**Kick-off: small autonomous survey vehicle**

A firm that maps water quality for water authorities wants a small untethered underwater robot (an AUV). It follows a stored route through lakes, reservoirs and coastal water and logs as it goes. Plan on 40 a year.

One technician launches it by hand. It may weigh 8 kg at most and must fit, ready to use, in a case 800 x 350 x 230 mm inside. It works to 300 m in salt and fresh water, sealed to IP68, from -2 to 40 °C. It runs 7 hours on a charge at an average of 20 W, and reaches 1 m/s.

It must hover, turn on the spot, and hold its nose up or down through long climbs and dives without draining the battery for it. It needn't move sideways. Many of the lakes are weedy, so weed and fishing line must find nothing to wind round. If the power fails it floats up by itself. At the surface it takes a satellite fix, talks by radio and can be seen at night.

The customer's instruments weigh 0.35 kg with their fittings:
- five probes, 14 mm in diameter and 84 mm long
- one conductivity and temperature probe, 14 mm in diameter and 131 mm long, ending in a bare 3.5 mm needle
- an acoustic transducer, 12 x 32 mm, which must hear from below

The probes have 16 mm locking collars and need open water at their tips. A technician changes them in the field with the electronics still sealed. Charging and reading out data must need no dismantling.

Expect a 100 N sideways knock at the front end. People will also lift the robot by one side, so allow 125 N there.

We have the usual means of a small subsea builder: machining, sheet work, printing, potting and electronics assembly in house, with outside firms for composites, castings, mouldings, windings, coatings and connectors.

# The design

**What 300 m and a free ascent ask for**

At 300 m the water presses with 1025 x 9.81 x 300 = 3.0 MPa. The robot must also float, so every gram needs displacement to match. I therefore keep one small dry hull, let the sea into everything else, and fill the flooded corners with rigid foam. Hollow plastic floats would have to carry the 3 MPa themselves.

The dry hull is a 6061 tube, 110 mm outside, 103 mm bore and 340 mm long. Hoop stress is 3.0 x 110 / (2 x 3.5) = 47 MPa. Buckling matters more: for an endless tube the limit is 2E/(1-ν²) x (t/D)³ = 155,000 x (3.5/106.5)³ = 5.5 MPa, and the caps only help. A clear acrylic tube is tempting, but at 3 GPa the same sum asks for about 8 mm of wall just to reach 3 MPa, and that takes the battery's room.

Each cap has two 3 mm O-rings in 2.4 mm of radial room, a 20% squeeze. The tube is relieved at its ends, so the rings pass the screw holes unsqueezed. The rear cap is a 10 mm plate over an 86 mm opening. As a simply supported disc it sees 1.24 x 3.0 x (43/10)² = 69 MPa, about twice that at its central hole, against a yield of some 275 MPa.

**Moving without fins**

One stern propeller with fins steers only while it moves, so it can't hover. Six or more thrusters would add sideways motion that nobody asks for. Five are enough. Two face fore and aft in pods at y ±85 and give surge and yaw. Three stand upright, one in each stub wing at y ±108 and one in the tail 360 mm further aft, and give heave, roll and pitch.

For drag at 1 m/s I take 0.025 m² of frontal area and a coefficient of 0.4: 0.5 x 1025 x 0.025 x 0.4 = 5 N, or 2.5 N per pod. I estimate each thruster at 5 N rated and 8 N peak.

A hub motor needs a shaft and struts, which catch weed, and a 20 mm hub fills (20/45)² = 20% of the duct. I drive the rim instead. Five blades grow inward from a ring and leave a 5 mm hole in the middle. The magnets sit round the ring, 0.5 mm of water separates them from a potted stator, and no seal moves. The price is a large bearing: at 4,500 rpm its 53 mm rotor runs at 12 m/s. Acetal rings run on alumina, with twelve flushing grooves and pads that taper 0.06 mm toward both sides, so they can ride on water either way round.

**Pitch from the battery**

Holding the nose down with thrusters costs power all through a dive. I slide the battery instead. The pack (14.8 V, 163 Wh, 820 g) moves 15 mm each way on two 6 mm rods. With the centre of mass an estimated 4.2 mm below the centre of buoyancy, that tilts a 6.5 kg robot by atan(820 x 15 / (6,500 x 4.2)) = 24°.

An M4 screw of 0.7 mm pitch holds by itself, since its lead angle is under 4°. Pushing 20 N takes 0.011 N m at 20% efficiency, and the gearmotor is rated at 0.02. At 150 rpm the full 30 mm takes 17 s. A 624 bearing takes the push and pull. The motor sits aft, so its magnets are far from the compass.

The battery rides low in the tube, with the boards on a deck above it. Two printed frames, the deck and a keel bar make one tray, fixed to the rear cap only, so the tube slides off and bares the whole tray. A soft pad leads the thruster drivers' heat into the deck.

**Instruments in front**

Six probes plug into an acetal head in the front cap, each on a socket that stays sealed when its probe is out. A cage of seven ribs stands round the needle, with its ring 15 mm ahead of the tip, and leaves the flow open. The transducer would be shaded among the probes, so a cranked neck carries it out under the chin. With four screws out, the nose slides off over all of this and the dry hull stays shut.

**Skins, floats and the shop**

At 40 a year, moulds for skins this size aren't justified, and laid-up composite would need every pocket and boss bonded in. The skins are laser-sintered PA12, which is nearly neutral in water. Those of the wings and the stern split on the mid-plane, so thrusters drop into half-pockets. Nylon grows more than aluminium: 222 mm of mid skin moves about 0.75 mm over 42 K, so it has a 0.6 mm gap at each end.

The propellers, frames and carriage are printed too, and the fits for bearing and bushes are bored or reamed afterwards. Caps, tube, probe head, bearing rings and end shields are turned. The deck, keel bar, clamps and ballast are laser-cut. The floats are turned or sawn from PVC foam of 300 kg/m³. Ring motors, connectors, probes and battery are bought. Tube, caps and end shields are black anodised, with a zinc anode on each cap.

A fairing on the stern's back carries the satellite patch, a raked whip and a strobe.

**Leads and assembly**

The wing leads run aft in grooves between skin and tube. All thruster leads end in locking plugs on the rear cap. I build the tray on the rear cap, slide on the tube, close the front, fit the probes and slide on the nose. The wings follow from aft, complete with thrusters. The upper stern shell hangs on two pins in the cap. Then the robot lies belly up, and the plugs, the stern's floats and the last three thrusters go in from above. The lower stern shell carries no lead and closes it with seven screws. An opening in it reaches the charging and data socket.

**Check against the brief**

- **Case:** met. It measures 714 x 308 mm, and 200 mm high with the whip, against 800 x 350 x 230 mm.
- **Mass:** met at the specified 6.53 kg, against 8 kg.
- **Floating up:** to be tested in a tank. The pieces add up to an estimated 6.53 kg and displace 6.46 litres, so 6.46 x 1.025 - 6.53 leaves 90 g of lift at sea. In fresh water six steel plates come off. They weigh about 170 g under water, against 160 g of lost buoyancy. A build of 7 kg would sink, and the plates couldn't correct that. There is no drop weight. I therefore specify 6.53 kg, plates included, and every robot is weighed and floated before delivery. A heavier build needs more foam, and room for that has to be found.
- **Depth, IP68 and temperature:** to be tested. The stresses above leave room.
- **7 hours at 20 W:** to be tested. It takes 140 of 163 Wh, and a cold pack may use up the difference. If it gives under 140 Wh at -2 °C, it must grow.
- **1 m/s:** to be tested. Holding it for all 7 hours needs 5 W of useful push from about 17 W, or 30% overall, which is a lot for small rim drives. If they fall short, the buyer must say at what speed the 7 hours count.
- **Hover, turning and pitch:** to be tested. The actuators are there, and sideways motion is left out on purpose.
- **Weed:** to be tested. There is no shaft to wind on, but silt and weed can still reach the bearings. Should one jam, its grooves must be widened.
- **Fix, radio and strobe:** to be tested. With 90 g of lift only 90 cm³ stands out of the water, and the fairing is about half of that, so waves will wash over it. Where that costs fixes or sight of the strobe, it needs more foam and a taller fairing.
- **Instruments:** all seven fit, with ports 19 mm apart for the 16 mm collars. The chin is open below the transducer; hull and foam shade it astern and above. The pieces reach the customer's 0.35 kg only with the probe head counted in. Without it they are 0.1 kg short, which would use up the lift, so the customer must say what the figure covers.
- **Probe change and charging:** met, by the four nose screws and the opening underneath.
- **Knock of 100 N:** to be tested. A cage 18 mm shorter would leave the needle 3 mm ahead of the ring, where a head-on bump reaches it first and it could stab a person. With the ring 15 mm ahead of the tip, the ring takes the bump, though a finger can still reach in: the needle needs a cap for handling, which isn't in the model yet. Long ribs bend more: at 3 mm wide, and 4 mm where they leave the rim, they would see 33 MPa there. They are therefore 5 mm wide and flare to 8 mm. If the ring passes a quarter of the knock to one rib, that rib sees 25 x 28 / (6.2 x 5.6²/6) = 22 MPa where it leaves the rim, against some 45 MPa for PA12.
- **Lift of 125 N by a wing:** to be tested. The root sees 125 x 48 = 6 N m. Even if the 4.7 mm hull skin of one half took all of it over the root's 137 mm, that would be 6,000 / (137 x 4.7²/6) = 12 MPa. The weak spot is the single key between wing skin and stern: with the robot held level it takes a twist of 125 x 108 = 13.5 N m, or 240 N at 56 mm radius, on about 1.8 x 4.5 mm. That is 30 MPa, and 42 MPa if the hand holds the wing's tip at y 154, too close to PA12's 45. The key must be made longer or doubled before release.

design.py (build123d, millimetres) builds the pieces and their assembly, and ends with product, the parts list, where each made piece names the folder of its shop programs. Its other words: bodies: what moves as one, the first standing still; joins: how the copies of a body hold; joints: a tree, each at 0 in the pose drawn; stops: copies that meet at the end of a range; couples: gears, screws, belts and cables; cables: drawn only; order: each copy with the way it comes from, and how far; show: about six seconds of the product at work; in_place: wound, tied or threaded where it sits; yearly: how many are made in a year; spec: the ratings, loads, sizes and flows of such a product; drives: what moves each axis; tools: tool points with their payload; balances: it walks, flies, swims or balances. Part 1 of 3:

FILE: design.py
"""Five-thruster autonomous underwater vehicle for water-quality surveys.

x points to the nose, y to port, z up. Skins and tray are drawn about the hull's axis, with x = 0 at the wing thrusters.
"""
import functools
import math

from build123d import *


# ---------------------------------------------------------------- skin
AXIS_Z = 60
HULL_R = 60
STERN_SEAM, NOSE_SEAM = -145, 78  # the skin parts here and along the mid-plane
NOSE = [(NOSE_SEAM, HULL_R), (100, 59.3), (130, 57), (160, 52.7), (180, 48), (195, 43), (205, 38), (213, 32.5)]  # x, radius
NOSE_MOUTH_R = 30.5
RIBS, RIB_T, RIB_END_T, RIB_WAIST, RIB_FLARE_L = 7, 5, 8, (220, 259), 11  # the ribs flare into rim and ring
RIB = [(205, 36), (213, 29), (226, 27), (249, 27.5), (271, 27), (274, 28.5), (274, 30), (265, 33), (250, 34.5), (214, 34.5)]  # x, radius
CAGE_RING, RING_EDGE = [(269, 26.7), (276, 26.5), (276, 29.9), (269, 31.4)], 1.3  # x, radius; its edges are rounded
SLOT_W, SLOT_H, SLOT_Z = 6, 14, 1.5
TAIL = [(-438, 1.5, 0.8), (-434, 7.5, 2.3), (-426, 16.5, 4.7), (-413, 28, 8.4), (-398, 38.5, 13), (-380, 46.5, 19), (-360, 52.5, 26.2), (-340, 56.5, 34),
        (-320, 58.7, 42.2), (-300, 59.6, 49.6), (-280, 59.9, 55.2), (-260, 60, 58.5), (-240, 60, 59.7),
        *[(x, HULL_R, HULL_R) for x in (-220, -200, -180, -162, STERN_SEAM)]]  # x, half width, half height
POD_Y, POD_BLEND = 85, 12
POD = [(-354.5, 25.5, 14, 0.2), (-340.5, 30.2, 21, 0.13), (-326, 35.3, 29, 0.05), (-312, 39.6, 35.5, 0.01), (-300, 43, 40, 0), (-288, 45.3, 42.3, 0), (-276, 46, 43, 0),
       (-265, 45, 42, 0), (-255, 42.3, 39.3, 0), (-248, 38.5, 35.3, 0), (-243.5, 34, 30.5, 0), (-241, 29, 25, 0)]  # x, radius, half height of the web, slant
WING = [(45, -78, 62, 12.3), (62, -77, 60, 12), (82, -76, 56.5, 11.4), (105, -73, 51.5, 10.7), (124, -69, 45, 10.2), (139, -61, 35.5, 9.2), (148, -53, 25, 7.4),
        (152.5, -47, 18, 5.4), (154, -44, 14, 3)]  # y, trailing edge, leading edge, half thickness
WING_BLEND, DUCT_LIP = 7, 0.8
DUCT_R = 23.5
POD_CHEEK = DUCT_R + 1  # least half height where the web meets the pod, so that the outlet's lip keeps its wall
DORSAL = [(-268, 12, 62.5, 73), (-261, 15.3, 62.6, 73.8), (-251, 18, 63, 74.5), (-236, 19, 63.4, 75), (-218, 19.2, 63.5, 75), (-200, 19.2, 63.5, 75), (-185, 19.2, 63.6, 75),
          (-176, 19, 63.8, 74.8), (-170, 17.5, 64, 74.4), (-165, 13.3, 64.4, 73.8), (-160, 8, 65, 73), (-155.5, 2.5, 66.5, 71.3)]  # x, half width, bottom, top
PYLON = [(54, -266, -149, 11), (60, -265, -152, 10.6), (65, -264, -154.2, 10.3), (70.5, -263, -154.6, 10.3)]  # z, tail, prow, half width
LENS = [(-281, 6, 65, 70.5), (-279.5, 9, 63.5, 71.9), (-276.5, 11, 62.7, 72.8), (-272.5, 11.7, 62.5, 73), (DORSAL[0][0], 12, 62.5, 73)]
WHIP_FOOT, WHIP_RAKE, WHIP_L, WHIP_D, WHIP_SUNK = (-248.5, 0, 74.5), 28, 73, 4, 7
MODULE_X, MODULE_SIZE, MODULE_Z = -208, (30, 15, 7), 64  # satellite and radio module
LED_Z, LED_X = 67.7, -269.5
DORSAL_SCREWS, DORSAL_LEAD_X = (-180, -230), -253
WAY_TOP, POTTING_Z = 70, 62.5  # resin fills the fairing's ways above this level; the stern's air passes under it
DORSAL_WAY = [(-220, 3.5), (-220, 7.4), (-242, 7.4), (-262, 2.5), (-262, -2.5), (-238, -2.5), (-234, 3.5)]

# ---------------------------------------------------------------- inside of the skin
SKIN_BORE_R = 55.3
LAP_L, LAP_R, LAP_PLAY = 10, 57.4, 0.25  # the upper stern shell tucks into the mid shell; the lower one laps over it, and so lifts straight off
SEAM_GAP = 0.6  # the mid shells float between stern and nose, since nylon grows more than the tube
GROOVE_W, GROOVE_RISE_L = 8, 70  # for the wings' flat leads; in the stern it lies wholly in the upper shell
WING_SCREWS = [(33, 72), (-33, 72), (-40, 131)]
STERN_SCREWS = [(-256.5, 113.5), (-256.5, -113.5), (-342, 46), (-342, -46), (-406, 0)]
WING_PEGS, STERN_PEGS = [(-56, 95), (-56, -95)], [(-378, 41), (-378, -41)]
SCREW_FLOOR = 3.5
SKIN_SCREW_ANGLES = (240, 300)
BAY = [(-259, 43, 53), (-270, 41, 53), (-288, 39.5, 49.5)]  # flooded room behind the rear cap, for the plugs and their leads: x, half width, half height
BAY_R, STEP_PLAY = 53.3, 0.6  # the upper shell's step stops on the cap's face; the lower shell's passes it
HANGER_R, HANGER_ANGLES, HANGER_LUG = 48, (45, 135), (9, 8)  # two pins in the cap's face hold the upper shell while the lower one is off
HANGER_D, HANGER_L, HANGER_HOLE = 4, 4.5, (5, 5.5)
CLIP_Y, CLIP_T, CLIP_WALL, CLIP_GRIP = 21.5, 3, 1.4, 0.4  # a clip each side of the bay holds the pod's and the wing's lead, clear of the joint faces
POD_LEAD, WING_LEAD = (-282, 0, 3), (-276.5, 4.5, 2)  # x and z in the clip, diameter
PORT_X, PORT_SIZE = -260, (23, 52)  # opening underneath, to reach the socket for charging and data

# ---------------------------------------------------------------- floats
# Closed-cell cross-linked PVC, 300 kg/m3, for a working depth of 450 m (it crushes at 700), sealed with epoxy paint.
FOAM_PLAY = 0.3
NOSE_FOAM_X, NOSE_FOAM = 114.5, [(0, 53.9), (18.5, 53.9), (32.5, 52.2), (45.5, 49.9), (56.5, 47.5), (65.5, 45.1), (75.5, 41.7)]  # along, radius
NOSE_FOAM_ROOM = [(0, 39), (18.5, 39), (18.5, 29.5), (32.5, 29.5)]  # round the probe head and the probes' collars; the float fills the crown, so no air stays there
NOSE_FOAM_L, COLLAR_L, GUIDE_START = NOSE_FOAM[-1][0], NOSE_FOAM_ROOM[1][0], NOSE_FOAM_ROOM[-1][0]
GUIDE_D, GUIDE_LEAD_IN = 15, 1  # its six bores steady the probes
NECK_ROOM_W, NECK_ROOM_L = 16, 53  # slot for the transducer's neck, and how far along the float it goes
NOSE_VENT, NOSE_VENT_D = (0, 26.5), 5
NOSE_PEG, NOSE_PEG_D, NOSE_PEG_L = (0, -36), 4.6, 5  # clocks the float
POD_FOAM_X, POD_FOAM = -278.5, [(0, DUCT_R), (0, 43), (10, 42.4), (22, 39.8), (34, 36.4), (52, 30), (52, DUCT_R)]  # its bore is the duct
TAIL_FOAM_X, TAIL_FOAM = -287.5, [(0, 0), (43.5, 0), (43.5, 25), (22.5, 33.5), (0, 33.5)]  # aft, up; two halves, with the tail's lead between them
TAIL_FOAM_W, TAIL_FOAM_MITRE, TAIL_GROOVE = 79, 14, (12, 4)

# ---------------------------------------------------------------- trim weights and anodes
# As drawn it is trimmed for the sea, with about 90 g of lift. For lakes the plates come off both ends.
WEIGHT_T, NOSE_WEIGHTS, STERN_WEIGHTS = 3, 3, 3
NOSE_WEIGHT, NOSE_WEIGHT_ARC, NOSE_WEIGHT_SCREW = (39, 53), 120, (46, 15)  # radii; degrees; radius and degrees from the keel
STERN_WEIGHT, STERN_WEIGHT_HOLES = (18, 76, 8), [(0, 33), (0, -33)]  # width, length, corner
STERN_WEIGHT_X, STERN_WEIGHT_Z = -282.5, -36  # their own pocket, aft of the opening
ANODE_D, ANODE_L = 12, 9  # zinc, one on each cap, bonded by its screw in a bare thread
ANODE_R, ANODE_DIP = 46, 15  # degrees under the mid-plane; both are to starboard, against the weight of the trim drive

# ---------------------------------------------------------------- rim thrusters
WING_Y, TAIL_X, POD_X = 108, -360, -269.5
BORE_R, RIM_H = 22.5, 8.6
BLADES, BLADE_T, BLADE_PITCH = 5, 1.2, 45
BLADE = [(2.5, 2.2), (7, 8.5), (13, 16), (19, 21.5), (24, 24)]  # radius, chord
ROTOR_BORE_R, ROTOR_R, ROTOR_H, ROTOR_KEY = 24, 26.5, 9, (0.6, 3)
RUNNER_H = 2  # a ceramic ring at each end of the rotor is its journal and thrust collar
MAGNET_H = ROTOR_H - 2 * RUNNER_H
STATOR_BORE_R, STATOR_R, STATOR_H = 27, 35, 7
SEAT_R, SEAT_DEPTH, SEAT_FLAT = 29.5, 1, 28.6  # the flat keeps the bearing ring from turning
ROOM_PLAY, RIM_PLAY = 0.25, 0.2  # round the thruster in the shells; for epoxy round the propeller
LUG_L, LUG_W = 6, 8  # the stator's cable outlet keys it in the shells
SHIELD_T, SHIELD_BORE_R, SHIELD_SCREW_R = 2.7, 28.25, 32.3
SHIELD = [(SEAT_DEPTH, SHIELD_BORE_R), (SEAT_DEPTH, SEAT_R), (0.3, SEAT_R), (0, SEAT_R + 0.3), (0, STATOR_R), (SHIELD_T, STATOR_R), (SHIELD_T, SHIELD_BORE_R)]
JOURNAL_PLAY, END_PLAY = 0.15, 0.15
PADS, FLUSH_W, FLUSH_DEPTH = 12, 2, 0.4  # grooves across thrust face and journal bring water in and silt out
WEDGE_L, WEDGE_DEPTH = 4.5, 0.08  # each pad rises from both its grooves, so it rides on water either way round
FLUSH_R, WEDGE_R = ROTOR_R + JOURNAL_PLAY + FLUSH_DEPTH, ROTOR_R + JOURNAL_PLAY - 0.05
FLUSH_ANGLES = [(k + 0.5) * 360 / PADS for k in range(PADS)]
BEARING_H = SEAT_DEPTH + SHIELD_T
COLLAR_R, COLLAR_H = 24, 2.6  # the bearing ring's collar lines the duct
THRUST_FACE = ROTOR_H / 2 + END_PLAY - (STATOR_H / 2 - SEAT_DEPTH)
BEARING = [(THRUST_FACE, BORE_R), (THRUST_FACE, ROTOR_R + JOURNAL_PLAY), (0.3, ROTOR_R + JOURNAL_PLAY), (0, ROTOR_R + JOURNAL_PLAY + 0.3), (0, SEAT_R - 0.05),
           (1.9, SEAT_R - 0.05), (1.9, SHIELD_BORE_R - 0.1), (BEARING_H, SHIELD_BORE_R - 0.1), (BEARING_H, COLLAR_R), (BEARING_H + COLLAR_H, COLLAR_R),
           (BEARING_H + COLLAR_H, BORE_R + 0.7), (BEARING_H + COLLAR_H - 1.5, BORE_R)]
THRUSTER_H = STATOR_H + 2 * SHIELD_T
TAIL_NOTCH_Y, TAIL_NOTCH_R, TAIL_NOTCH_DEPTH = TAIL_FOAM_X - TAIL_X, STATOR_R + 1, THRUSTER_H / 2 + 0.8  # the tail's float makes room for its thruster

# ---------------------------------------------------------------- pressure hull
TUBE_R, TUBE_BORE_R, TUBE_REAR, TUBE_L = 55, 51.5, -236, 340
TUBE_FRONT = TUBE_REAR + TUBE_L
RELIEF_R, RELIEF_L, LEAD_IN = 52.3, 7, 2.2  # the O-rings pass the screw holes unsqueezed
TUBE_END = [(RELIEF_L + LEAD_IN, TUBE_BORE_R), (RELIEF_L, RELIEF_R), (0.5, RELIEF_R), (0, RELIEF_R + 0.5), (0, TUBE_R - 0.3), (0.3, TUBE_R)]
CAP_T, SPIGOT_L, SPIGOT_PLAY = 10, 23, 0.1
SPIGOT_R, STEP_R = TUBE_BORE_R - SPIGOT_PLAY, RELIEF_R - SPIGOT_PLAY
SPIGOT_STEP = [(CAP_T, STEP_R), (CAP_T + RELIEF_L - 0.3, STEP_R), (CAP_T + RELIEF_L - 0.3 + LEAD_IN, SPIGOT_R)]
CAP_GROOVES, CAP_GROOVE_W, CAP_GROOVE_R = (20, 26), 4, TUBE_BORE_R - 2.4  # for 3 mm cord, ISO 3601
CAP_ROOM_R, CAP_MOUTH_R, CAP_STEP = 43, 46, 19
CAP_SCREW_IN = 5
CAP_TAP, CAP_DRILL, FACE_TAP, FACE_DRILL, POST_TAP, POST_DRILL = 6.2, 7.1, 6, 7.5, 7, 8.5  # depths of the blind threads
SKIN_TAP, SKIN_DRILL = 7.5, 8.5
CAP_SCREW_ANGLES = (0, 90, 180, 270)
PRY_R, PRY_W = 52.5, 2.5  # a notch each side of the flange takes a blade, to lever the cap off the tube's end
CAP_L = CAP_T + SPIGOT_L
REAR_FACE, FRONT_FACE = TUBE_REAR - CAP_T, TUBE_FRONT + CAP_T
GLAND_CIRCLE_R, GLAND_HOLE_D, GLAND_HEAD, GLAND_L = 30, 10.2, 8, 17  # M10 x 1 bulkhead fittings
BARREL, PLUG_D, PLUG_L, PLUG_GAP = (10, 7), 13, 16, 0.5  # a plug's sleeve screws on its socket's barrel, M10 x 1
PLUG_X = REAR_FACE - GLAND_HEAD - PLUG_GAP
LEG_CIRCLE_R = 37.5
HEAD_R, HEAD_T, HEAD_SEAT_R, HEAD_SCREW_R = 38, 15, 27, 33
HEAD_GROOVES, HEAD_GROOVE_W, HEAD_GROOVE_R = (17, 21), 2, HEAD_SEAT_R - 1.15  # for 1.5 mm cord
HEAD_FACE = FRONT_FACE + HEAD_T
PROBE_CIRCLE_R, PROBE_D, PROBE_TIP, PROBE_CAP_L = 19, 14, 214, 9
PROBE_STEM, PORT_HOLE_D, SOCKET_NUT = (8, 28), 8.2, (13, 4)  # M8 x 1, through the head into a thin nut
PROBE_SOCKET, SOCKET_CORNERS, PROBE_BARREL = (14, 4), 15.5, (12, 7)  # across flats and height; over the corners; M12 x 1
PORT_POCKET, POCKET_CORNER = (14.2, 3), 2.1  # across flats and depth: the socket's hexagon lies in it, so no probe's collar can turn the socket
SOCKET_X = HEAD_FACE - PORT_POCKET[1]
PROBE_COLLAR, PIN_HOLES, PIN_HOLE, PIN_HOLE_IN = (16, 12), 6, (2.5, 2.5), 3  # a round locking collar, turned by a 2 mm hexagon key in its holes
PROBE_FOOT = SOCKET_X + PROBE_SOCKET[1] + PLUG_GAP
PROBE_L, PROBE_NOSE = PROBE_TIP - PROBE_CAP_L - PROBE_FOOT, 5
CENTRE_TIP, CONE_L, NEEDLE_TIP, NEEDLE_D = 226, 16, 261, 3.5  # the cage's ring stands 15 ahead of the needle
CENTRE_L, NEEDLE_STUD = CENTRE_TIP - PROBE_FOOT, (6, 8)  # M6
HUB_R, HUB_POST_R, HUB_POST_L = 32, 11, 20

# ---------------------------------------------------------------- acoustic transducer
# A neck on the sixth port carries it out under the chin. It stays within the nose's bore, so the nose slides off over it, and above the keel line.
TRANSDUCER_D, TRANSDUCER_L, TRANSDUCER_TIP = 12, 32, 205
NECK_DROP, NECK_BEND, NECK_BORE, NECK_PLAY = 31, 8, 4, 0.5
TAIL_D, TAIL_L, BOND = 8, 7, 0.1  # the tails of plug and transducer are potted in the neck's ends
NECK_X = PROBE_FOOT + PROBE_COLLAR[1] + PLUG_GAP
NECK_L = TRANSDUCER_TIP - TRANSDUCER_L - NECK_X
TROUGH_X = 136  # the chin is open from here on, where its wall would run out thin

# ---------------------------------------------------------------- tray and battery slide
FRAME_R, FRAME_WINDOW_R, FRAME_T = TUBE_BORE_R - 0.4, 44, 6
REAR_FRAME_X, FRONT_FRAME_X = -206, 70  # their inner faces
BATTERY_SIZE, BATTERY_X, BATTERY_Z = (165, 56, 36), -57, -39
OUTLET_Y, OUTLET_Z, OUTLET_SIZE = -12, -24, (14, 9, 2)  # the pack's lead outlet keys it in the carriage
TRAVEL, CARRIAGE_L = 15, 170
REAR_STOP, FRONT_STOP = BATTERY_X - CARRIAGE_L / 2 - TRAVEL, BATTERY_X + CARRIAGE_L / 2 + TRAVEL
ROD_Y, ROD_Z, ROD_D, ROD_SOCKET = 38, -20, 6, 15
ROD_L = FRONT_STOP - REAR_STOP + 2 * ROD_SOCKET
BUSH_D, BUSH_L, BUSH_OVERSIZE = 8, 12, 0.05  # pressed into seats that are reamed 8 H7
TRIM_Y, TRIM_Z, TRIM_PITCH, TRIM_SCREW_L = 38, -6.5, 0.7, 55
MOTOR_X, MOTOR_WALL, MOTOR_HOLE_Y, MOTOR_L = REAR_STOP - 20, 3, 4.5, 32  # face of an N20 gearmotor; aft, so that its magnets are far from the compass
THRUST_X, THRUST_D, THRUST_W, THIN_NUT_H = REAR_STOP - 13, 13, 5, 2  # bearing 624 between two thin nuts takes the screw's push and pull; its seat is bored 13 H7
RETAINER_D, RETAINER_BORE, RETAINER_T, RETAINER_HOLES = 14, 10.6, 1.5, [(9, 0), (-9, 0)]
RETAINER_X = THRUST_X + THRUST_W
HOUSING_X = RETAINER_X - 0.1  # the housing ends short, so that the retainer clamps the ring
NUT_D, NUT_L, NUT_FLANGE, NUT_FLATS, NUT_HOLES = 6, 10, (17, 2), 8, [(6, 0), (-6, 0)]
TAPPING_D, TAPPING_L, TAPPING_PILOT, TAPPING_CLEAR = 2.2, 9.5, 1.7, 2.4
CLAMP_X, CLAMP_Y, CLAMP_SIZE, PAD_SIZE = 34, 33.5, (14, 76, 1.5), (14, 50, 3)
BATTERY_TOP = BATTERY_Z + BATTERY_SIZE[2]
CLAMP_Z = BATTERY_TOP + PAD_SIZE[2] - 1  # the foam pad is squeezed by a third
KEEL_W, KEEL_T, KEEL_TOP = 16, 4, -45
KEEL_SCREWS = (REAR_FRAME_X + 6, FRONT_FRAME_X - 6)
# A leak board stands in the outer face of each frame. Its combs reach to 1.2 above the floor of the bore, so about 5 mL wet them.
LEAK_R, LEAK_W, LEAK_TOP, LEAK_RECESS = FRAME_R - 0.2, 36, -30, 2
LEAK_HOLES, LEAK_HOLE_D, LEAK_SOCKET = [(13.5, -36), (-13.5, -36)], 2.5, (0, LEAK_TOP - 3.3)
LIMBER = (8, 1.5)  # lets water pass under the frame
DECK_Z, DECK_T, DECK_W = 3, 2, 96
DECK_REAR, DECK_FRONT = REAR_FRAME_X + 4, FRONT_FRAME_X - 0.5  # it drops in past the heads of the legs' screws
DECK_SCREWS = [(DECK_REAR + 5, 27), (DECK_REAR + 5, -27), (FRONT_FRAME_X - 5, 20), (FRONT_FRAME_X - 5, -20)]
DECK_NOTCH = (24, 44)
REED_Z = 45
STANDOFF_L, BOARD_T, BOARD_W = 8, 1.6, 80
BOARD_Z = DECK_Z + STANDOFF_L
BOARDS = {"driver": (-133, 90), "power": (-57, 52), "autopilot": (35, 52)}  # x of the middle, length
COMPUTER_X, COMPUTER_Y, COMPUTER_SIZE, COMPUTER_HOLES = -11, -7, (30, 65), (23, 58)  # Raspberry Pi Zero pattern
COMPUTER_STANDOFF_L = 16  # so high, and so far to starboard, that the USB plug goes in over the power board's low parts
COMPUTER_Z = DECK_Z + COMPUTER_STANDOFF_L
DECK_WINDOWS = [(-115, 0, 36, 60), (-57, 0, 36, 60), (COMPUTER_X, COMPUTER_Y, 26, 44), (35, 0, 36, 60)]  # x, y, length, width; each lies between its board's standoffs
USB_Y, USB_PORT, USB_SHELL, USB_BODY, USB_GAP = -9, (5.6, 8, 2.8), (6.9, 1.8, 3.5), (10.6, 7, 16), 1.5  # micro-B; the shell goes 3.5 into the port
USB_MOUTH = (-COMPUTER_SIZE[0] / 2, USB_Y, BOARD_T + USB_PORT[2] / 2)
CHANNEL_Y, DRIVER_X, PLUG_PITCH = (-26, -13, 0, 13, 26), -14, 3.96  # JST VH
HEAT_PAD = (12, 64, 7)  # under the five drivers, squeezed to 6; it leads their heat into the deck
SOCKETS = {  # on each board, from its middle
    "driver": {"supply": (33, -18), "signals": (39, 12)},
    "power": {"battery": (-15, 20), "drives": (-15, -18), "charge": (2, 30), "reed": (-21, 0), "logic": (21, -4), "data": (20, 28), "computer": (19.4, 11)},
    "autopilot": {"drives": (-21, 16), "supply": (-21, -4), "computer": (-21, -20), "trim": (21, 23), "probes": (21, 9), "front leak": (21, -4), "front end": (21, -22),
                  "rear leak": (-8, 35), "depth": (7, 35), "rear end": (-10, -35), "radio": (6, -35)}}


# ---------------------------------------------------------------- helpers
def polar(r, angle):
    return r * math.cos(math.radians(angle)), r * math.sin(math.radians(angle))


def both_sides(points):
    return [(x, side * y) for side in (1, -1) for x, y in points]


def seat(origin, z_dir, x_dir):
    return Plane(origin, x_dir, z_dir).location


def ahead(x, y=0, z=0):
    return seat((x, y, z), (1, 0, 0), (0, 1, 0))


def astern(x, y=0, z=0):
    return seat((x, y, z), (-1, 0, 0), (0, -1, 0))


def under(x, y, z):
    return seat((x, y, z), (0, 0, -1), (1, 0, 0))


def radial(x, r, angle):
    return seat((x, *polar(r, angle)), (0, *polar(1, angle)), (1, 0, 0))


def rim(z, r, angle):
    return seat((*polar(r, angle), z), (*polar(1, angle), 0), (0, 0, 1))


def about_z(profile):
    """Half section of a round piece from (along, radius) points."""
    return Face(Wire.make_polygon([(r, 0, z) for z, r in profile]))


def about_x(profile):
    return Face(Wire.make_polygon([(x, 0, r) for x, r in profile]))


def closed(points):
    return Wire([Edge.make_spline(points, periodic=True, parameters=list(range(len(points) + 1)))])


def oval(x, half, bottom, top, fullness=2):
    bulge = lambda v: math.copysign(abs(v) ** (2 / fullness), v) if abs(v) > 1e-9 else 0
    return closed([(x, half * bulge(s), (top + bottom) / 2 + (top - bottom) / 2 * bulge(c)) for c, s in (polar(1, a) for a in range(0, 360, 15))])


def pod_section(x, r, web, slant):
    """Round outboard, and drawn inboard into a web that ends inside the hull."""
    saddle = [(18, web), (36, web), (52, web + 0.1 * (r - web)), (POD_Y - r / 3, max(web + 0.7 * (r - web), POD_CHEEK))]
    barrel = [(POD_Y + y, z) for y, z in (polar(r, a) for a in range(90, -91, -18))]
    points = [(x + slant * (y - POD_Y), y, z) for y, z in saddle + barrel + [(y, -z) for y, z in saddle[::-1]]]
    steps = [0, 1.4, 2.7, 4, *(5.1 + k for k in range(11)), 16.2, 17.5, 18.8, 20.2]
    return Wire([Edge.make_spline(points, parameters=steps), Edge.make_line(points[-1], points[0])])


def foil(y, tail, nose, half):
    return closed([((tail + nose) / 2 + (nose - tail) / 2 * c, y, half * s * (0.96 + 0.2 * c + 0.06 * c * c)) for c, s in (polar(1, a + 90) for a in range(0, 360, 12))])


def waterline(z, tail, prow, half):
    return closed([((tail + prow) / 2 + (prow - tail) / 2 * c, half * s * (1 + 0.35 * c * c), z) for c, s in (polar(1, a + 90) for a in range(0, 360, 15))])


def roots(body, y_min, x_from, x_to):
    """The edges along which wings or pods leave the hull."""
    hull = max(body.faces(), key=lambda f: f.area)
    return [e for e in hull.edges() if abs((e @ 0.5).Y) > y_min and x_from < (e @ 0.5).X < x_to and e.geom_type != GeomType.LINE]


DOWN, UP = (Align.CENTER, Align.CENTER, Align.MAX), (Align.CENTER, Align.CENTER, Align.MIN)
THRUSTERS = {  # z along the duct, x toward the cable outlet
    "port wing": seat((0, WING_Y, 0), (0, 0, 1), (0, -1, 0)), "starboard wing": seat((0, -WING_Y, 0), (0, 0, 1), (0, 1, 0)), "tail": Location((TAIL_X, 0, 0)),
    "port pod": astern(POD_X, POD_Y), "starboard pod": ahead(POD_X, -POD_Y)}
BLADE_ANGLES = dict(zip(THRUSTERS, (90, -90, 0, 20, 20)))
RIGHT_HANDED, LEFT_HANDED = ("port wing", "tail", "port pod"), ("starboard wing", "starboard pod")
GLANDS = {name: polar(GLAND_CIRCLE_R, 22.5 + 45 * k) for k, name in enumerate(("port wing", "depth", "radio", "starboard wing", "starboard pod", "tail", "charge", "port pod"))}
GLANDS["relief"] = (0, 0)
REAR_ANODE, FRONT_ANODE = (under(*polar(ANODE_R, a), 0) for a in (180 + ANODE_DIP, -ANODE_DIP))
TAIL_FOAM_SEATS = [seat((TAIL_FOAM_X, 0, 0), (0, 0, side), (0, side, 0)) for side in (1, -1)]
LEGS = [polar(LEG_CIRCLE_R, 45 + 90 * k) for k in range(4)]
HANGERS = [polar(HANGER_R, a) for a in HANGER_ANGLES]
PROBE_PORTS = [polar(PROBE_CIRCLE_R, 60 * k) for k in range(6)]
PORTS, GUIDES = [*PROBE_PORTS, (0, 0)], [(0, 0), *PROBE_PORTS[:5]]
NECK_PORT = PROBE_PORTS[5]
CHIN = (NECK_PORT[0], NECK_PORT[1] - NECK_DROP)
HEAD_SCREWS = [polar(HEAD_SCREW_R, 45 + 90 * k) for k in range(4)]
NOSE_WEIGHT_HOLES = [polar(NOSE_WEIGHT_SCREW[0], 270 + side * NOSE_WEIGHT_SCREW[1]) for side in (1, -1)]
HUB_POSTS = [polar(HUB_POST_R, a) for a in (90, 210, 330)]
SHIELD_SCREWS = [polar(SHIELD_SCREW_R, 30 + 120 * k) for k in range(3)]
STATOR_HOLES = [(x, side * y) for side in (1, -1) for x, y in SHIELD_SCREWS]
BOARD_HOLES = {name: both_sides([(end * (length / 2 - 4), BOARD_W / 2 - 4) for end in (1, -1)]) for name, (_, length) in BOARDS.items()}
BOARD_POSTS = [(BOARDS[name][0] + x, y) for name, holes in BOARD_HOLES.items() for x, y in holes]
COMPUTER_POSTS = [(COMPUTER_X + x, COMPUTER_Y + y) for x, y in both_sides([(end * COMPUTER_HOLES[0] / 2, COMPUTER_HOLES[1] / 2) for end in (1, -1)])]
LEAK_SEATS = [astern(REAR_FRAME_X - FRAME_T + LEAK_RECESS), ahead(FRONT_FRAME_X + FRAME_T - LEAK_RECESS)]
EYES = both_sides([(end * (CARRIAGE_L - BUSH_L) / 2, ROD_Y) for end in (1, -1)])
BUSH_SEATS = [(ahead if x > 0 else astern)(math.copysign(CARRIAGE_L / 2, x), y, ROD_Z) for x, y in EYES]
CLAMP_SCREWS = both_sides([(end * CLAMP_X, CLAMP_Y) for end in (1, -1)])
WHIP = Location(WHIP_FOOT, (0, -WHIP_RAKE, 0))
SKIN_SCREW_R = 59.7
NOSE_SCREW_R = 58.5


# ---------------------------------------------------------------- cutters that several pieces share
@functools.cache
def countersink(d=3, clear=3.4, depth=12):
    head = 1.13 * d
    with BuildPart() as tool:
        revolve(about_z([(2, 0), (2, head), (0, head), (clear / 2 - head, clear / 2), (-depth, clear / 2), (-depth, 0)]), Axis.Z)
    return tool.part


@functools.cache
def insert_hole():
    with BuildPart() as tool:
        revolve(about_z([(0, 0), (0, 2), (-6, 2), (-6, 0)]), Axis.Z)
    return tool.part


@functools.cache
def thruster_room():
    with BuildPart() as room:
        Cylinder(STATOR_R + ROOM_PLAY, THRUSTER_H + 0.4)
        Cylinder(COLLAR_R + ROOM_PLAY, THRUSTER_H + 2 * COLLAR_H + 0.6)
        with Locations((STATOR_R, 0)):
            Box(2 * LUG_L + 0.6, LUG_W + 0.4, STATOR_H + 0.4)
    return room.part


def pocket(insert):
    """The room for a turned foam insert."""
    (front, _), *outside, (back, _) = insert
    return turned([(front - FOAM_PLAY, 0), *[(z + FOAM_PLAY * ((z == back) - (z == front)), r + FOAM_PLAY) for z, r in outside], (back + FOAM_PLAY, 0)])


def tail_wedge(play=0):
    """A bevelled strip with mitred ends: half of the tail's float, or with play its room."""
    length, spread = TAIL_FOAM[1][0], math.tan(math.radians(TAIL_FOAM_MITRE))
    with BuildPart() as wedge:
        with BuildSketch(Plane.YZ):
            Polygon(*TAIL_FOAM, align=None)
            if play:
                offset(amount=play, kind=Kind.INTERSECTION)
        extrude(amount=TAIL_FOAM_W, both=True)
        with BuildSketch():
            side = [(TAIL_FOAM_W / 2 + play + y * spread, y) for y in (-1, length + 1)]
            Polygon(*side, *[(-x, y) for x, y in side[::-1]], align=None)
        extrude(amount=HULL_R, both=True, mode=Mode.INTERSECT)
    return wedge.part


def bay():
    """The room behind the rear cap, with a floor over the stern weights."""
    with BuildPart() as room:
        add(Solid.make_loft([oval(x, w, -h, h) for x, w, h in BAY]))
        with Locations((PORT_X, 0, STERN_WEIGHT_Z + 2)):
            Box(30, 2 * HULL_R, 30, align=(Align.MAX, Align.CENTER, Align.MAX), mode=Mode.SUBTRACT)
    return room.part


@functools.cache
def mast_ways():
    """The fairing's hollows for the radio module, the leads, the whip's feed and the strobe's legs."""
    with BuildPart() as ways:
        with Locations((MODULE_X, 0, MODULE_Z + MODULE_SIZE[2] + 0.1)):
            Box(MODULE_SIZE[0] + 0.3, MODULE_SIZE[1] + 0.3, 20, align=DOWN)
        with BuildSketch(Plane.XY.offset(WAY_TOP)):  # past the rear screw
            Polygon(*DORSAL_WAY, align=None)
        extrude(amount=20, dir=(0, 0, -1))
        with Locations(WHIP * Pos(0, 0, 2 - WHIP_SUNK)):
            Cylinder(WHIP_D / 2 + 0.1, 2, align=DOWN)
            Cylinder(1, 6, align=DOWN)
        with Locations(ahead(DORSAL[0][0] + 3, 0, LED_Z)):
            Cylinder(3.7, 1, align=UP)
            Cylinder(2, 6, align=UP)
    return ways.part


def pod_duct():
    inlet, outlet = POD[-1][0], POD[0][0] - 20
    with BuildPart() as duct:
        with BuildSketch(Plane.XZ):
            with BuildLine():
                bell = TangentArc((inlet - 6, DUCT_R), (inlet + 0.4, DUCT_R + 1.7), tangent=(1, 0))
                Polyline(bell @ 1, (inlet + 14, DUCT_R + 0.5), (inlet + 14, 0), (outlet, 0), (outlet, DUCT_R), bell @ 0)
            make_face()
        revolve(axis=Axis.X)
    return duct.part


# ---------------------------------------------------------------- skin
@functools.cache
def tail_hull():
    return Solid.make_loft([oval(x, w, -h, h) for x, w, h in TAIL])


@functools.cache
def stern_body():
    pod = Solid.make_loft([pod_section(*row) for row in POD])
    with BuildPart() as stern:
        add(tail_hull())
        add([pod, pod.mirror(Plane.XZ)])
        fillet(roots(stern.part, 20, TAIL_X - 10, -200), POD_BLEND)
        with Locations((0, POD_Y), (0, -POD_Y)):
            add(pod_duct(), mode=Mode.SUBTRACT)
        with Locations((TAIL_X, 0)):
            Cylinder(BORE_R + 0.3, 2 * HULL_R, mode=Mode.SUBTRACT)
        revolve(about_x([(STERN_SEAM + LAP_L, 0), (STERN_SEAM + LAP_L, SKIN_BORE_R), (REAR_FACE, SKIN_BORE_R), (REAR_FACE, BAY_R), (BAY[0][0] - 1, BAY_R), (BAY[0][0] - 1, 0)]), Axis.X, mode=Mode.SUBTRACT)
        add(bay(), mode=Mode.SUBTRACT)
        with Locations(*[THRUSTERS[name] for name in ("tail", "port pod", "starboard pod")]):
            add(thruster_room(), mode=Mode.SUBTRACT)
        with Locations(astern(POD_FOAM_X, POD_Y), astern(POD_FOAM_X, -POD_Y)):
            add(pocket(POD_FOAM), mode=Mode.SUBTRACT)
        with Locations(*TAIL_FOAM_SEATS):
            add(tail_wedge(FOAM_PLAY), mode=Mode.SUBTRACT)
        with Locations((POD_X, 0)):  # the pods' leads
            Box(6, 2 * (POD_Y - STATOR_R), 6, mode=Mode.SUBTRACT)
    return stern.part


@functools.cache
def mid_body():
    wing = Solid.make_loft([foil(*row) for row in WING])
    rear, front = STERN_SEAM + SEAM_GAP, NOSE_SEAM - SEAM_GAP
    with BuildPart() as mid:
        revolve(about_x([(rear, 0), (rear, HULL_R), (front, HULL_R), (front, 0)]), Axis.X)
        add([wing, wing.mirror(Plane.XZ)])
        fillet(roots(mid.part, 20, -100, 65), WING_BLEND)
        with Locations(ahead(front)):
            Cylinder(LAP_R, LAP_L - 0.4, align=UP)
        revolve(about_x([(STERN_SEAM, 0), (STERN_SEAM, SKIN_BORE_R), (NOSE_SEAM + LAP_L, SKIN_BORE_R), (NOSE_SEAM + LAP_L, 0)]), Axis.X, mode=Mode.SUBTRACT)
        with Locations(THRUSTERS["port wing"], THRUSTERS["starboard wing"]):
            Cylinder(COLLAR_R + ROOM_PLAY, 40, mode=Mode.SUBTRACT)
        fillet([e for e in mid.edges(Select.LAST) if e.geom_type == GeomType.BSPLINE], DUCT_LIP)
        with Locations(THRUSTERS["port wing"], THRUSTERS["starboard wing"]):
            add(thruster_room(), mode=Mode.SUBTRACT)
        with BuildSketch(Plane.XY.offset(-GROOVE_W / 2)):  # the wings' leads, which rise on their way aft
            way = [(STERN_SEAM, LAP_R + LAP_PLAY - 0.1), (-14, LAP_R + LAP_PLAY - 0.1), (-3, 63), (-3, 68), (3, 68)]
            Polygon(*way, *[(x, -y) for x, y in way[::-1]], align=None)
        extrude(amount=GROOVE_W, dir=(0, 0, 1), mode=Mode.SUBTRACT)
        with Locations((STERN_SEAM, 0)):
            Box(GROOVE_RISE_L, 2 * (LAP_R + LAP_PLAY - 0.1), GROOVE_W, align=(Align.MIN, Align.CENTER, Align.MIN), mode=Mode.SUBTRACT)
    return mid.part


def tongue(x, way, side):
    """Half of a lap, from the seam at x, above or below the mid-plane."""
    end = x + way * (LAP_L - SEAM_GAP - 0.4)
    with BuildPart() as lap:
        revolve(about_x([(x, SKIN_BORE_R), (x, LAP_R), (end, LAP_R), (end, SKIN_BORE_R)]), Axis.X)
        split(bisect_by=Plane.XY.offset(side * GROOVE_W), keep=Keep.TOP if side > 0 else Keep.BOTTOM)
    return lap.part


def lead_clip(side):
    """An arm from the bay's wall, with two slots that the leads snap into from below."""
    root, top = BAY[-1][0] + 1, WING_LEAD[1] + WING_LEAD[2] / 2 + 2
    with BuildPart() as clip:
        with BuildSketch(Plane.XZ.offset(-side * CLIP_Y)):
            with Locations((root, top)):
                Rectangle(WING_LEAD[0] + WING_LEAD[2] / 2 + CLIP_WALL - root, top + POD_LEAD[2], align=(Align.MIN, Align.MAX))
            for x, z, d in (POD_LEAD, WING_LEAD):
                with Locations((x, z)):
                    Circle(d / 2 + 0.15, mode=Mode.SUBTRACT)
                    Rectangle(d - CLIP_GRIP, 2 * top, align=(Align.CENTER, Align.MAX), mode=Mode.SUBTRACT)
        extrude(amount=CLIP_T / 2, both=True)
        with Locations((root, side * (CLIP_Y + BAY[-2][1]) / 2, top)):
            Box(CLIP_T, BAY[-2][1] - CLIP_Y, top - 1, align=(Align.MIN, Align.CENTER, Align.MAX))
    return clip.part


def upper_half(body, screws, pegs):
    with BuildPart() as shell:
        add(body)
        split(bisect_by=Plane.XY, keep=Keep.TOP)
        with Locations(*[under(x, y, 0) for x, y in screws]):
            add(insert_hole(), mode=Mode.SUBTRACT)
        with BuildSketch():
            with Locations(pegs[0]):
                Circle(1.7)
            with Locations(pegs[1]):
                SlotOverall(4.8, 3.4, rotation=90)
        extrude(amount=3.5, mode=Mode.SUBTRACT)
    return shell.part


def lower_half(body, screws, pegs):
    with BuildPart() as shell:
        add(body)
        split(bisect_by=Plane.XY, keep=Keep.BOTTOM)
        with Locations(*screws):
            Cylinder(1.9, SCREW_FLOOR, align=DOWN, mode=Mode.SUBTRACT)
        with Locations(*[(x, y, -SCREW_FLOOR) for x, y in screws]):
            Cylinder(3.3, 40, align=DOWN, mode=Mode.SUBTRACT)
        with Locations(*pegs):
            Cone(1.5, 1.2, 3, align=UP)
    return shell.part


def make_upper_stern_shell():
    with BuildPart() as shell:
        add(upper_half(stern_body(), STERN_SCREWS, STERN_PEGS))
        add(tongue(STERN_SEAM, 1, 1))
        with Locations((STERN_SEAM + LAP_L, 0, LAP_R)):  # takes the mid shell's key
            Box(14, 10.4, 8, mode=Mode.SUBTRACT)
        with BuildSketch():  # the wings' leads
            way = [(STERN_SEAM + LAP_L, LAP_R + LAP_PLAY), (REAR_FACE - 9, LAP_R + LAP_PLAY), (REAR_FACE - 15, 50), (REAR_FACE - 20, 40)]
            Polygon(*way, *[(x, -y) for x, y in way[::-1]], align=None)
        extrude(amount=GROOVE_W, dir=(0, 0, 1), mode=Mode.SUBTRACT)
        add([lead_clip(side) for side in (1, -1)])
        with Locations(*[radial(REAR_FACE, BAY_R + 1, a) for a in HANGER_ANGLES]):
            Box(HANGER_LUG[1], HANGER_LUG[0], BAY_R + 1 - HANGER_R + HANGER_LUG[0] / 2, align=(Align.MAX, Align.CENTER, Align.MAX))
        with Locations(*[ahead(REAR_FACE, y, z) for y, z in HANGERS]):
            Cone(HANGER_D / 2, HANGER_D / 2 - 0.3, HANGER_L, align=UP)
        with Locations(*[under(x, 0, SKIN_BORE_R + 0.1) for x in DORSAL_SCREWS]):
            add(countersink(), mode=Mode.SUBTRACT)
        with Locations((DORSAL_LEAD_X, 0, 45)):  # passes the radio's plug; also lets the air out
            Cylinder(PLUG_D / 2 + 0.4, 20, align=UP, mode=Mode.SUBTRACT)
    return shell.part


def make_lower_stern_shell():
    with BuildPart() as shell:
        add(lower_half(stern_body(), STERN_SCREWS, STERN_PEGS))
        with Locations(*[radial(REAR_FACE + CAP_T / 2, SKIN_SCREW_R, a) for a in SKIN_SCREW_ANGLES]):
            add(countersink(), mode=Mode.SUBTRACT)
        with BuildSketch(Plane.XY.offset(-30)), Locations((PORT_X, 0)):
            RectangleRounded(*PORT_SIZE, 10)
        extrude(amount=-35, mode=Mode.SUBTRACT)
        with Locations(*[(STERN_WEIGHT_X, y, STERN_WEIGHT_Z) for _, y in STERN_WEIGHT_HOLES]):
            Cylinder(4.5, 8, align=UP)
        with BuildSketch(Plane.XY.offset(STERN_WEIGHT_Z)), Locations((STERN_WEIGHT_X, 0)):
            RectangleRounded(STERN_WEIGHT[0] + 1, STERN_WEIGHT[1] + 1, STERN_WEIGHT[2] + 0.5)
        extrude(amount=-25, mode=Mode.SUBTRACT)
        with Locations(*[under(STERN_WEIGHT_X, y, STERN_WEIGHT_Z) for _, y in STERN_WEIGHT_HOLES]):
            add(insert_hole(), mode=Mode.SUBTRACT)
        with Locations(astern(STERN_SEAM)):
            Cylinder(LAP_R + LAP_PLAY, LAP_L, align=UP, mode=Mode.SUBTRACT)
        with Locations(astern(REAR_FACE)):
            Cylinder(SKIN_BORE_R, STEP_PLAY, align=UP, mode=Mode.SUBTRACT)
    return shell.part


def make_upper_mid_shell():
    with BuildPart() as shell:
        add(upper_half(mid_body(), both_sides(WING_SCREWS), WING_PEGS))
        with Locations(ahead(STERN_SEAM)):
            Cylinder(LAP_R + LAP_PLAY, LAP_L, align=UP, mode=Mode.SUBTRACT)
        with Locations((STERN_SEAM + LAP_L - 2, 0, SKIN_BORE_R + 0.1)):  # key
            Box(7, 10, 3, align=UP)
    return shell.part


def make_lower_mid_shell():
    with BuildPart() as shell:
        add(lower_half(mid_body(), both_sides(WING_SCREWS), WING_PEGS))
        add(tongue(STERN_SEAM + SEAM_GAP, -1, -1))
    return shell.part


def make_nose():
    rim_x, shoulder = NOSE[-1][0], NOSE_FOAM_X + NOSE_FOAM_L
    room = [(NOSE_FOAM_X + z, r + FOAM_PLAY) for z, r in NOSE_FOAM[::-1]]
    with BuildPart() as nose:
        with BuildSketch(Plane.XZ):
            with BuildLine():
                outside = Spline(NOSE, tangents=((1, 0), (1, -0.85)))
                lip = ThreePointArc(outside @ 1, (rim_x + 0.5, NOSE_MOUTH_R + 0.8), (rim_x - 0.5, NOSE_MOUTH_R))
                Polyline(lip @ 1, (shoulder, NOSE_MOUTH_R), *room, (NOSE_FOAM_X, SKIN_BORE_R), (NOSE_SEAM + LAP_L, SKIN_BORE_R), (NOSE_SEAM + LAP_L, LAP_R + LAP_PLAY),
                         (NOSE_SEAM, LAP_R + LAP_PLAY), outside @ 0)
            make_face()
        revolve(axis=Axis.X)
        with Locations(astern(shoulder, *NOSE_PEG)):
            Cone(NOSE_PEG_D / 2 - 0.1, NOSE_PEG_D / 2 - 0.5, NOSE_PEG_L - 1, align=UP)
        with BuildSketch(Plane.XZ) as ring:
            Polygon(*CAGE_RING, align=None)
            fillet(ring.vertices(), RING_EDGE)
        revolve(axis=Axis.X)
        with BuildSketch(Plane.XZ, mode=Mode.PRIVATE) as outline:
            with BuildLine():
                inner, outer = Spline(RIB[1:5]), Spline(RIB[6:])
                Polyline(outer @ 1, RIB[0], inner @ 0)
                Polyline(inner @ 1, RIB[5], outer @ 0)
            make_face()
        with BuildSketch(mode=Mode.PRIVATE) as waist:
            with BuildLine():
                middle = Line((RIB_WAIST[0], RIB_T / 2), (RIB_WAIST[1], RIB_T / 2))
                for end, way, x in ((0, -1, RIB[0][0] - 1), (1, 1, RIB[5][0] + 1)):
                    flare = TangentArc(middle @ end, (RIB_WAIST[end] + way * RIB_FLARE_L, RIB_END_T / 2), tangent=(way, 0))
                    Polyline(flare @ 1, (x, RIB_T / 2), (x, 0))
                mirror(about=Plane.XZ)
            make_face()
        rib = extrude(Plane.XZ * outline.sketch_local, RIB_END_T, both=True, mode=Mode.PRIVATE) & extrude(waist.sketch_local, HULL_R, dir=(0, 0, 1), mode=Mode.PRIVATE)
        add([rib.rotate(Axis.X, k * 360 / RIBS) for k in range(RIBS)])
        with BuildSketch(Plane.XZ), Locations((TUBE_FRONT - CAP_SCREW_IN, SLOT_Z)):
            SlotOverall(SLOT_H, SLOT_W, rotation=90)
        extrude(amount=HULL_R + 1, both=True, mode=Mode.SUBTRACT)
        with Locations(ahead(FRONT_FACE, *CHIN)):  # the transducer passes here, and its neck lies in the trough
            Cylinder(TRANSDUCER_D / 2 + NECK_PLAY, TRANSDUCER_TIP - FRONT_FACE, align=UP, mode=Mode.SUBTRACT)
        with BuildSketch(Plane.XY.offset(CHIN[1])), Locations(((TROUGH_X + TRANSDUCER_TIP) / 2, CHIN[0])):
            SlotOverall(TRANSDUCER_TIP - TROUGH_X, TRANSDUCER_D + 2 * NECK_PLAY)
        extrude(amount=-2 * TRANSDUCER_D, mode=Mode.SUBTRACT)
        with Locations(*[radial(FRONT_FACE - CAP_T / 2, NOSE_SCREW_R, a) for a in SKIN_SCREW_ANGLES]):
            add(countersink(), mode=Mode.SUBTRACT)
    return nose.part


def make_dorsal_fairing():
    with BuildPart() as fairing:
        add(Solid.make_loft([oval(*row, 2.8) for row in DORSAL]))
        add(Solid.make_loft([waterline(*row) for row in PYLON]))
        add(tail_hull(), mode=Mode.SUBTRACT)
        with Locations(WHIP * Pos(0, 0, -2.5)):
            Cone(6.5, WHIP_D / 2 + 0.8, 5.5, align=UP)
            Cylinder(6.5, 2, align=DOWN)
        with Locations(WHIP * Pos(0, 0, -WHIP_SUNK)):
            Cylinder(WHIP_D / 2 + 0.1, 20, align=UP, mode=Mode.SUBTRACT)
        with Locations(ahead(DORSAL[0][0], 0, LED_Z)):
            Cylinder(3.7, 4, align=UP, mode=Mode.SUBTRACT)
        add(mast_ways(), mode=Mode.SUBTRACT)
        with Locations((PYLON[1][1], 0, HULL_R + 1.8)):  # air leaves the stern here, under the lens
            Box(10, 4, 10, align=DOWN, mode=Mode.SUBTRACT)
        with Locations(*[under(x, 0, HULL_R - 1) for x in DORSAL_SCREWS]):
            Cylinder(2, 8, align=DOWN, mode=Mode.SUBTRACT)
    return fairing.part


def make_strobe_lens():
    with BuildPart() as lens:
        add(Solid.make_loft([oval(*row, 2.8) for row in LENS]))
        with Locations(ahead(DORSAL[0][0], 0, LED_Z)):
            Cylinder(3.6, 3, align=UP)
        with Locations(astern(LED_X, 0, LED_Z)):
            Cylinder(2.6, 9.2, align=UP, mode=Mode.SUBTRACT)
        with Locations(ahead(LED_X - 1, 0, LED_Z)):
            Cylinder(2.95, 8, align=UP, mode=Mode.SUBTRACT)
    return lens.part


def make_mast_potting():
    """Poured under vacuum with the fairing upside down: it covers the strobe's legs, the whip's feed and every joint of their leads."""
    with BuildPart() as resin:
        add(mast_ways())
        with Locations(ahead(LED_X, 0, LED_Z)):
            Cylinder(2.95, DORSAL[0][0] + 3 - LED_X, align=UP)
        split(bisect_by=Plane.XY.offset(POTTING_Z), keep=Keep.TOP)
        with Locations((MODULE_X, 0, MODULE_Z)):
            Box(MODULE_SIZE[0] + 0.3, MODULE_SIZE[1] + 0.3, 10, align=UP, mode=Mode.SUBTRACT)
        with Locations(astern(LED_X, 0, LED_Z)):
            add(make_led(), mode=Mode.SUBTRACT)
        with Locations(WHIP):
            add(make_whip(), mode=Mode.SUBTRACT)
    return resin.part


def turned(profile):
    with BuildPart() as piece:
        revolve(about_z(profile), Axis.Z)
    return piece.part


def make_nose_foam():
    with BuildPart() as foam:
        revolve(about_z([*NOSE_FOAM, (NOSE_FOAM_L, 0), (GUIDE_START, 0), *NOSE_FOAM_ROOM[::-1]]), Axis.Z)
        Box(2 * HULL_R, HULL_R, COLLAR_L, align=(Align.CENTER, Align.MAX, Align.MIN), mode=Mode.SUBTRACT)  # room for weights and anode
        with Locations(*[under(x, y, GUIDE_START) for x, y in GUIDES]):
            CounterSinkHole(GUIDE_D / 2, GUIDE_D / 2 + GUIDE_LEAD_IN, counter_sink_angle=90)
        for top, length in ((NECK_PORT, NECK_ROOM_L), (CHIN, NOSE_FOAM_L)):
            with BuildSketch():
                SlotCenterPoint((top[0], -HULL_R), top, NECK_ROOM_W)
            extrude(amount=length, mode=Mode.SUBTRACT)
        with Locations(NOSE_VENT):
            Hole(NOSE_VENT_D / 2)
        with Locations((*NOSE_PEG, NOSE_FOAM_L)):
            Hole(NOSE_PEG_D / 2, NOSE_PEG_L)
        with Locations(under(*NOSE_PEG, NOSE_FOAM_L - NOSE_PEG_L)):
            Cone(NOSE_PEG_D / 2, 0, 0.3 * NOSE_PEG_D, align=UP, mode=Mode.SUBTRACT)
    return foam.part


def make_pod_foam():
    return turned(POD_FOAM)


def make_tail_foam():
    with BuildPart() as foam:
        add(tail_wedge())
        Box(TAIL_GROOVE[0], 2 * TAIL_NOTCH_Y, TAIL_GROOVE[1], align=UP, mode=Mode.SUBTRACT)
        with Locations((0, TAIL_NOTCH_Y)):
            Cylinder(TAIL_NOTCH_R, TAIL_NOTCH_DEPTH, align=UP, mode=Mode.SUBTRACT)
    return foam.part

# ---------------------------------------------------------------- thrusters
def propeller(hand):
    outside = ROTOR_BORE_R - RIM_PLAY
    with BuildPart(mode=Mode.PRIVATE) as blade:
        for r, chord in BLADE:
            with BuildSketch(Plane.YZ.offset(r)):
                SlotOverall(chord, BLADE_T, rotation=hand * math.degrees(math.atan(BLADE_PITCH / (2 * math.pi * r))))
        loft()
        Cylinder(BORE_R + 0.5, RIM_H + 2, mode=Mode.INTERSECT)
    with BuildPart() as wheel:
        revolve(about_z([(-RIM_H / 2, BORE_R), (-RIM_H / 2, outside - 0.3), (0.3 - RIM_H / 2, outside), (RIM_H / 2, outside), (RIM_H / 2, BORE_R)]), Axis.Z)
        with PolarLocations(0, BLADES):
            add(blade.part)
        with PolarLocations(ROTOR_BORE_R, 2):
            Box(2 * ROTOR_KEY[0] + 0.2, ROTOR_KEY[1] + 2 * RIM_PLAY, RIM_H, mode=Mode.SUBTRACT)
    return wheel.part


def make_right_propeller():
    return propeller(1)


def make_left_propeller():
    return propeller(-1)


def make_end_shield():
    with BuildPart() as shield:
        revolve(about_z(SHIELD), Axis.Z)
        with Locations(*[(x, y, SHIELD_T) for x, y in SHIELD_SCREWS]):
            CounterSinkHole(1.1, 2.25, counter_sink_angle=90)
    return shield.part


def make_bearing_ring():
    with BuildPart(mode=Mode.PRIVATE) as wedge:
        with BuildSketch(Plane.YZ), Locations((0, THRUST_FACE)):
            Polygon((-2 * WEDGE_L, -WEDGE_DEPTH), (2 * WEDGE_L, -WEDGE_DEPTH), (0, WEDGE_DEPTH), align=None)
        extrude(amount=SEAT_R)
        Cylinder(WEDGE_R, BEARING_H, align=UP, mode=Mode.INTERSECT)
    with BuildPart() as ring:
        revolve(about_z(BEARING), Axis.Z)
        for angle in FLUSH_ANGLES:
            add(wedge.part.rotate(Axis.Z, angle), mode=Mode.SUBTRACT)
        with BuildSketch(), PolarLocations(FLUSH_R - 4, PADS, FLUSH_ANGLES[0]):
            SlotOverall(8, FLUSH_W)
        extrude(amount=THRUST_FACE + FLUSH_DEPTH, mode=Mode.SUBTRACT)
        split(bisect_by=Plane.YZ.offset(SEAT_FLAT), keep=Keep.BOTTOM)
    return ring.part


def make_stator():
    with BuildPart() as stator:
        Cylinder(STATOR_R, STATOR_H)
        with Locations((STATOR_R, 0)):
            Box(2 * LUG_L, LUG_W, STATOR_H)
        with BuildSketch(Plane.XY.offset(STATOR_H / 2), Plane.XY.offset(-STATOR_H / 2)):
            Circle(SEAT_R)
            with Locations((SEAT_FLAT + 0.1, 0)):
                Rectangle(2, SEAT_R, align=(Align.MIN, Align.CENTER), mode=Mode.SUBTRACT)
        extrude(amount=SEAT_DEPTH, both=True, mode=Mode.SUBTRACT)
        Hole(STATOR_BORE_R)
        with Locations(*STATOR_HOLES):
            Hole(1)
    return stator.part


def make_magnet_ring():
    with BuildPart() as ring:
        Cylinder(ROTOR_R, MAGNET_H)
        Hole(ROTOR_BORE_R)
        with PolarLocations(ROTOR_BORE_R, 2):
            Box(2 * ROTOR_KEY[0], ROTOR_KEY[1], MAGNET_H)
    return ring.part


def make_runner_ring():
    return sleeve(2 * ROTOR_R, 2 * ROTOR_BORE_R, 0, RUNNER_H)


# ---------------------------------------------------------------- pressure hull
def make_pressure_tube():
    with BuildPart() as tube:
        revolve(about_z(TUBE_END + [(TUBE_L - z, r) for z, r in TUBE_END[::-1]]), Axis.Z)
        with Locations(*[rim(CAP_SCREW_IN, TUBE_R - 0.1, a) for a in CAP_SCREW_ANGLES], *[rim(TUBE_L - CAP_SCREW_IN, TUBE_R - 0.1, a) for a in CAP_SCREW_ANGLES[1::2]]):
            add(countersink(depth=6), mode=Mode.SUBTRACT)
        with Locations(*[rim(TUBE_L - CAP_SCREW_IN, TUBE_R, a) for a in CAP_SCREW_ANGLES[::2]]):
            Cylinder(1.7, 12, mode=Mode.SUBTRACT)
    return tube.part


def grooved(r, starts, width, floor):
    return [p for z in starts for p in ((z, r), (z, floor), (z + width, floor), (z + width, r))]


def drilled(d, depth):
    return turned([(1, 0), (1, d / 2), (-depth, d / 2), (-depth - 0.3 * d, 0)])


def tapped(d, pitch, thread, depth):
    """A blind tapped hole: the thread at its major diameter, then the tap drill and its point."""
    core = (d - pitch) / 2
    return turned([(1, 0), (1, d / 2), (-thread, d / 2), (-thread, core), (-depth, core), (-depth - 0.6 * core, 0)])


CAP_OUTSIDE = [(0, TUBE_R - 0.5), (0.5, TUBE_R), (CAP_T, TUBE_R), *SPIGOT_STEP, *grooved(SPIGOT_R, CAP_GROOVES, CAP_GROOVE_W, CAP_GROOVE_R), (CAP_L - 1.5, SPIGOT_R), (CAP_L, SPIGOT_R - 0.6)]
CAP_INSIDE = [(CAP_L, CAP_MOUTH_R), (CAP_STEP + 3, CAP_MOUTH_R), (CAP_STEP, CAP_ROOM_R), (CAP_T, CAP_ROOM_R)]
HEAD_SEAT = [(CAP_T, HEAD_SEAT_R), (1, HEAD_SEAT_R), (0, HEAD_SEAT_R + 0.4)]


def cap(middle, anode):
    with BuildPart() as blank:
        revolve(about_z(CAP_OUTSIDE + CAP_INSIDE + middle), Axis.Z)
        with Locations(*[rim(CAP_T + CAP_SCREW_IN, STEP_R, a) for a in CAP_SCREW_ANGLES]):
            add(tapped(3, 0.5, CAP_TAP, CAP_DRILL), mode=Mode.SUBTRACT)
        with Locations(*[rim(CAP_T / 2, TUBE_R, a) for a in SKIN_SCREW_ANGLES]):
            add(tapped(3, 0.5, SKIN_TAP, SKIN_DRILL), mode=Mode.SUBTRACT)
        with Locations(anode):
            add(tapped(3, 0.5, FACE_TAP, FACE_DRILL), mode=Mode.SUBTRACT)
        with Locations((0, 0, CAP_T)), PolarLocations(PRY_R, 2):
            Box(5, TUBE_R, PRY_W, align=(Align.MIN, Align.CENTER, Align.MAX), mode=Mode.SUBTRACT)
    return blank.part


def make_rear_cap():
    with BuildPart() as rear:
        add(cap([(CAP_T, 0), (0, 0)], REAR_ANODE))
        with Locations(*GLANDS.values()):
            Hole(GLAND_HOLE_D / 2)
        with Locations(*[under(x, y, 0) for x, y in HANGERS]):
            add(drilled(*HANGER_HOLE), mode=Mode.SUBTRACT)
        with Locations(*[(x, y, CAP_T) for x, y in LEGS]):
            add(tapped(3, 0.5, FACE_TAP, FACE_DRILL), mode=Mode.SUBTRACT)
    return rear.part


def make_front_cap():
    with BuildPart() as front:
        add(cap(HEAD_SEAT, FRONT_ANODE))
        with Locations(*[under(x, y, 0) for x, y in HEAD_SCREWS + NOSE_WEIGHT_HOLES]):
            add(tapped(3, 0.5, FACE_TAP, FACE_DRILL), mode=Mode.SUBTRACT)
    return front.part


HEAD_L = HEAD_T + CAP_T
HEAD = [(0, 0), (0, HEAD_R - 0.5), (0.5, HEAD_R), (HEAD_T, HEAD_R), (HEAD_T, HEAD_SEAT_R - 0.05), *grooved(HEAD_SEAT_R - 0.05, HEAD_GROOVES, HEAD_GROOVE_W, HEAD_GROOVE_R),
        (HEAD_L - 0.8, HEAD_SEAT_R - 0.05), (HEAD_L, HEAD_SEAT_R - 0.4), (HEAD_L, 0)]


def make_probe_head():
    with BuildPart() as head:
        revolve(about_z(HEAD), Axis.Z)
        with BuildSketch() as pockets:
            with Locations(*PORTS):
                RegularPolygon(PORT_POCKET[0] / 2, 6, major_radius=False, rotation=30)
            fillet(pockets.vertices(), POCKET_CORNER)
        extrude(amount=PORT_POCKET[1], mode=Mode.SUBTRACT)
        with Locations(*PORTS):
            Hole(PORT_HOLE_D / 2)
        with Locations(*HEAD_SCREWS):
            Hole(1.7)
        with Locations(*[(x, y, HEAD_L) for x, y in HUB_POSTS]):
            add(tapped(3, 0.5, POST_TAP, POST_DRILL), mode=Mode.SUBTRACT)
    return head.part


def sealing_face(ring_r):
    """A face groove for a 1.5 mm O-ring."""
    return [(0, ring_r - 0.85), (1.15, ring_r - 0.85), (1.15, ring_r + 1.05), (0, ring_r + 1.05)]


def make_probe_socket():
    """It seals its port with or without a probe on it."""
    with BuildPart() as port:
        with BuildSketch():
            RegularPolygon(PROBE_SOCKET[0] / 2, 6, major_radius=False, rotation=30)
            Circle(SOCKET_CORNERS / 2, mode=Mode.INTERSECT)
        extrude(amount=PROBE_SOCKET[1])
        revolve(about_z(sealing_face(5.25)), Axis.Z, mode=Mode.SUBTRACT)
        Cylinder(PROBE_STEM[0] / 2, PROBE_STEM[1], align=DOWN)
        with Locations((0, 0, PROBE_SOCKET[1])):
            Cylinder(PROBE_BARREL[0] / 2, PROBE_BARREL[1], align=UP)
    return port.part
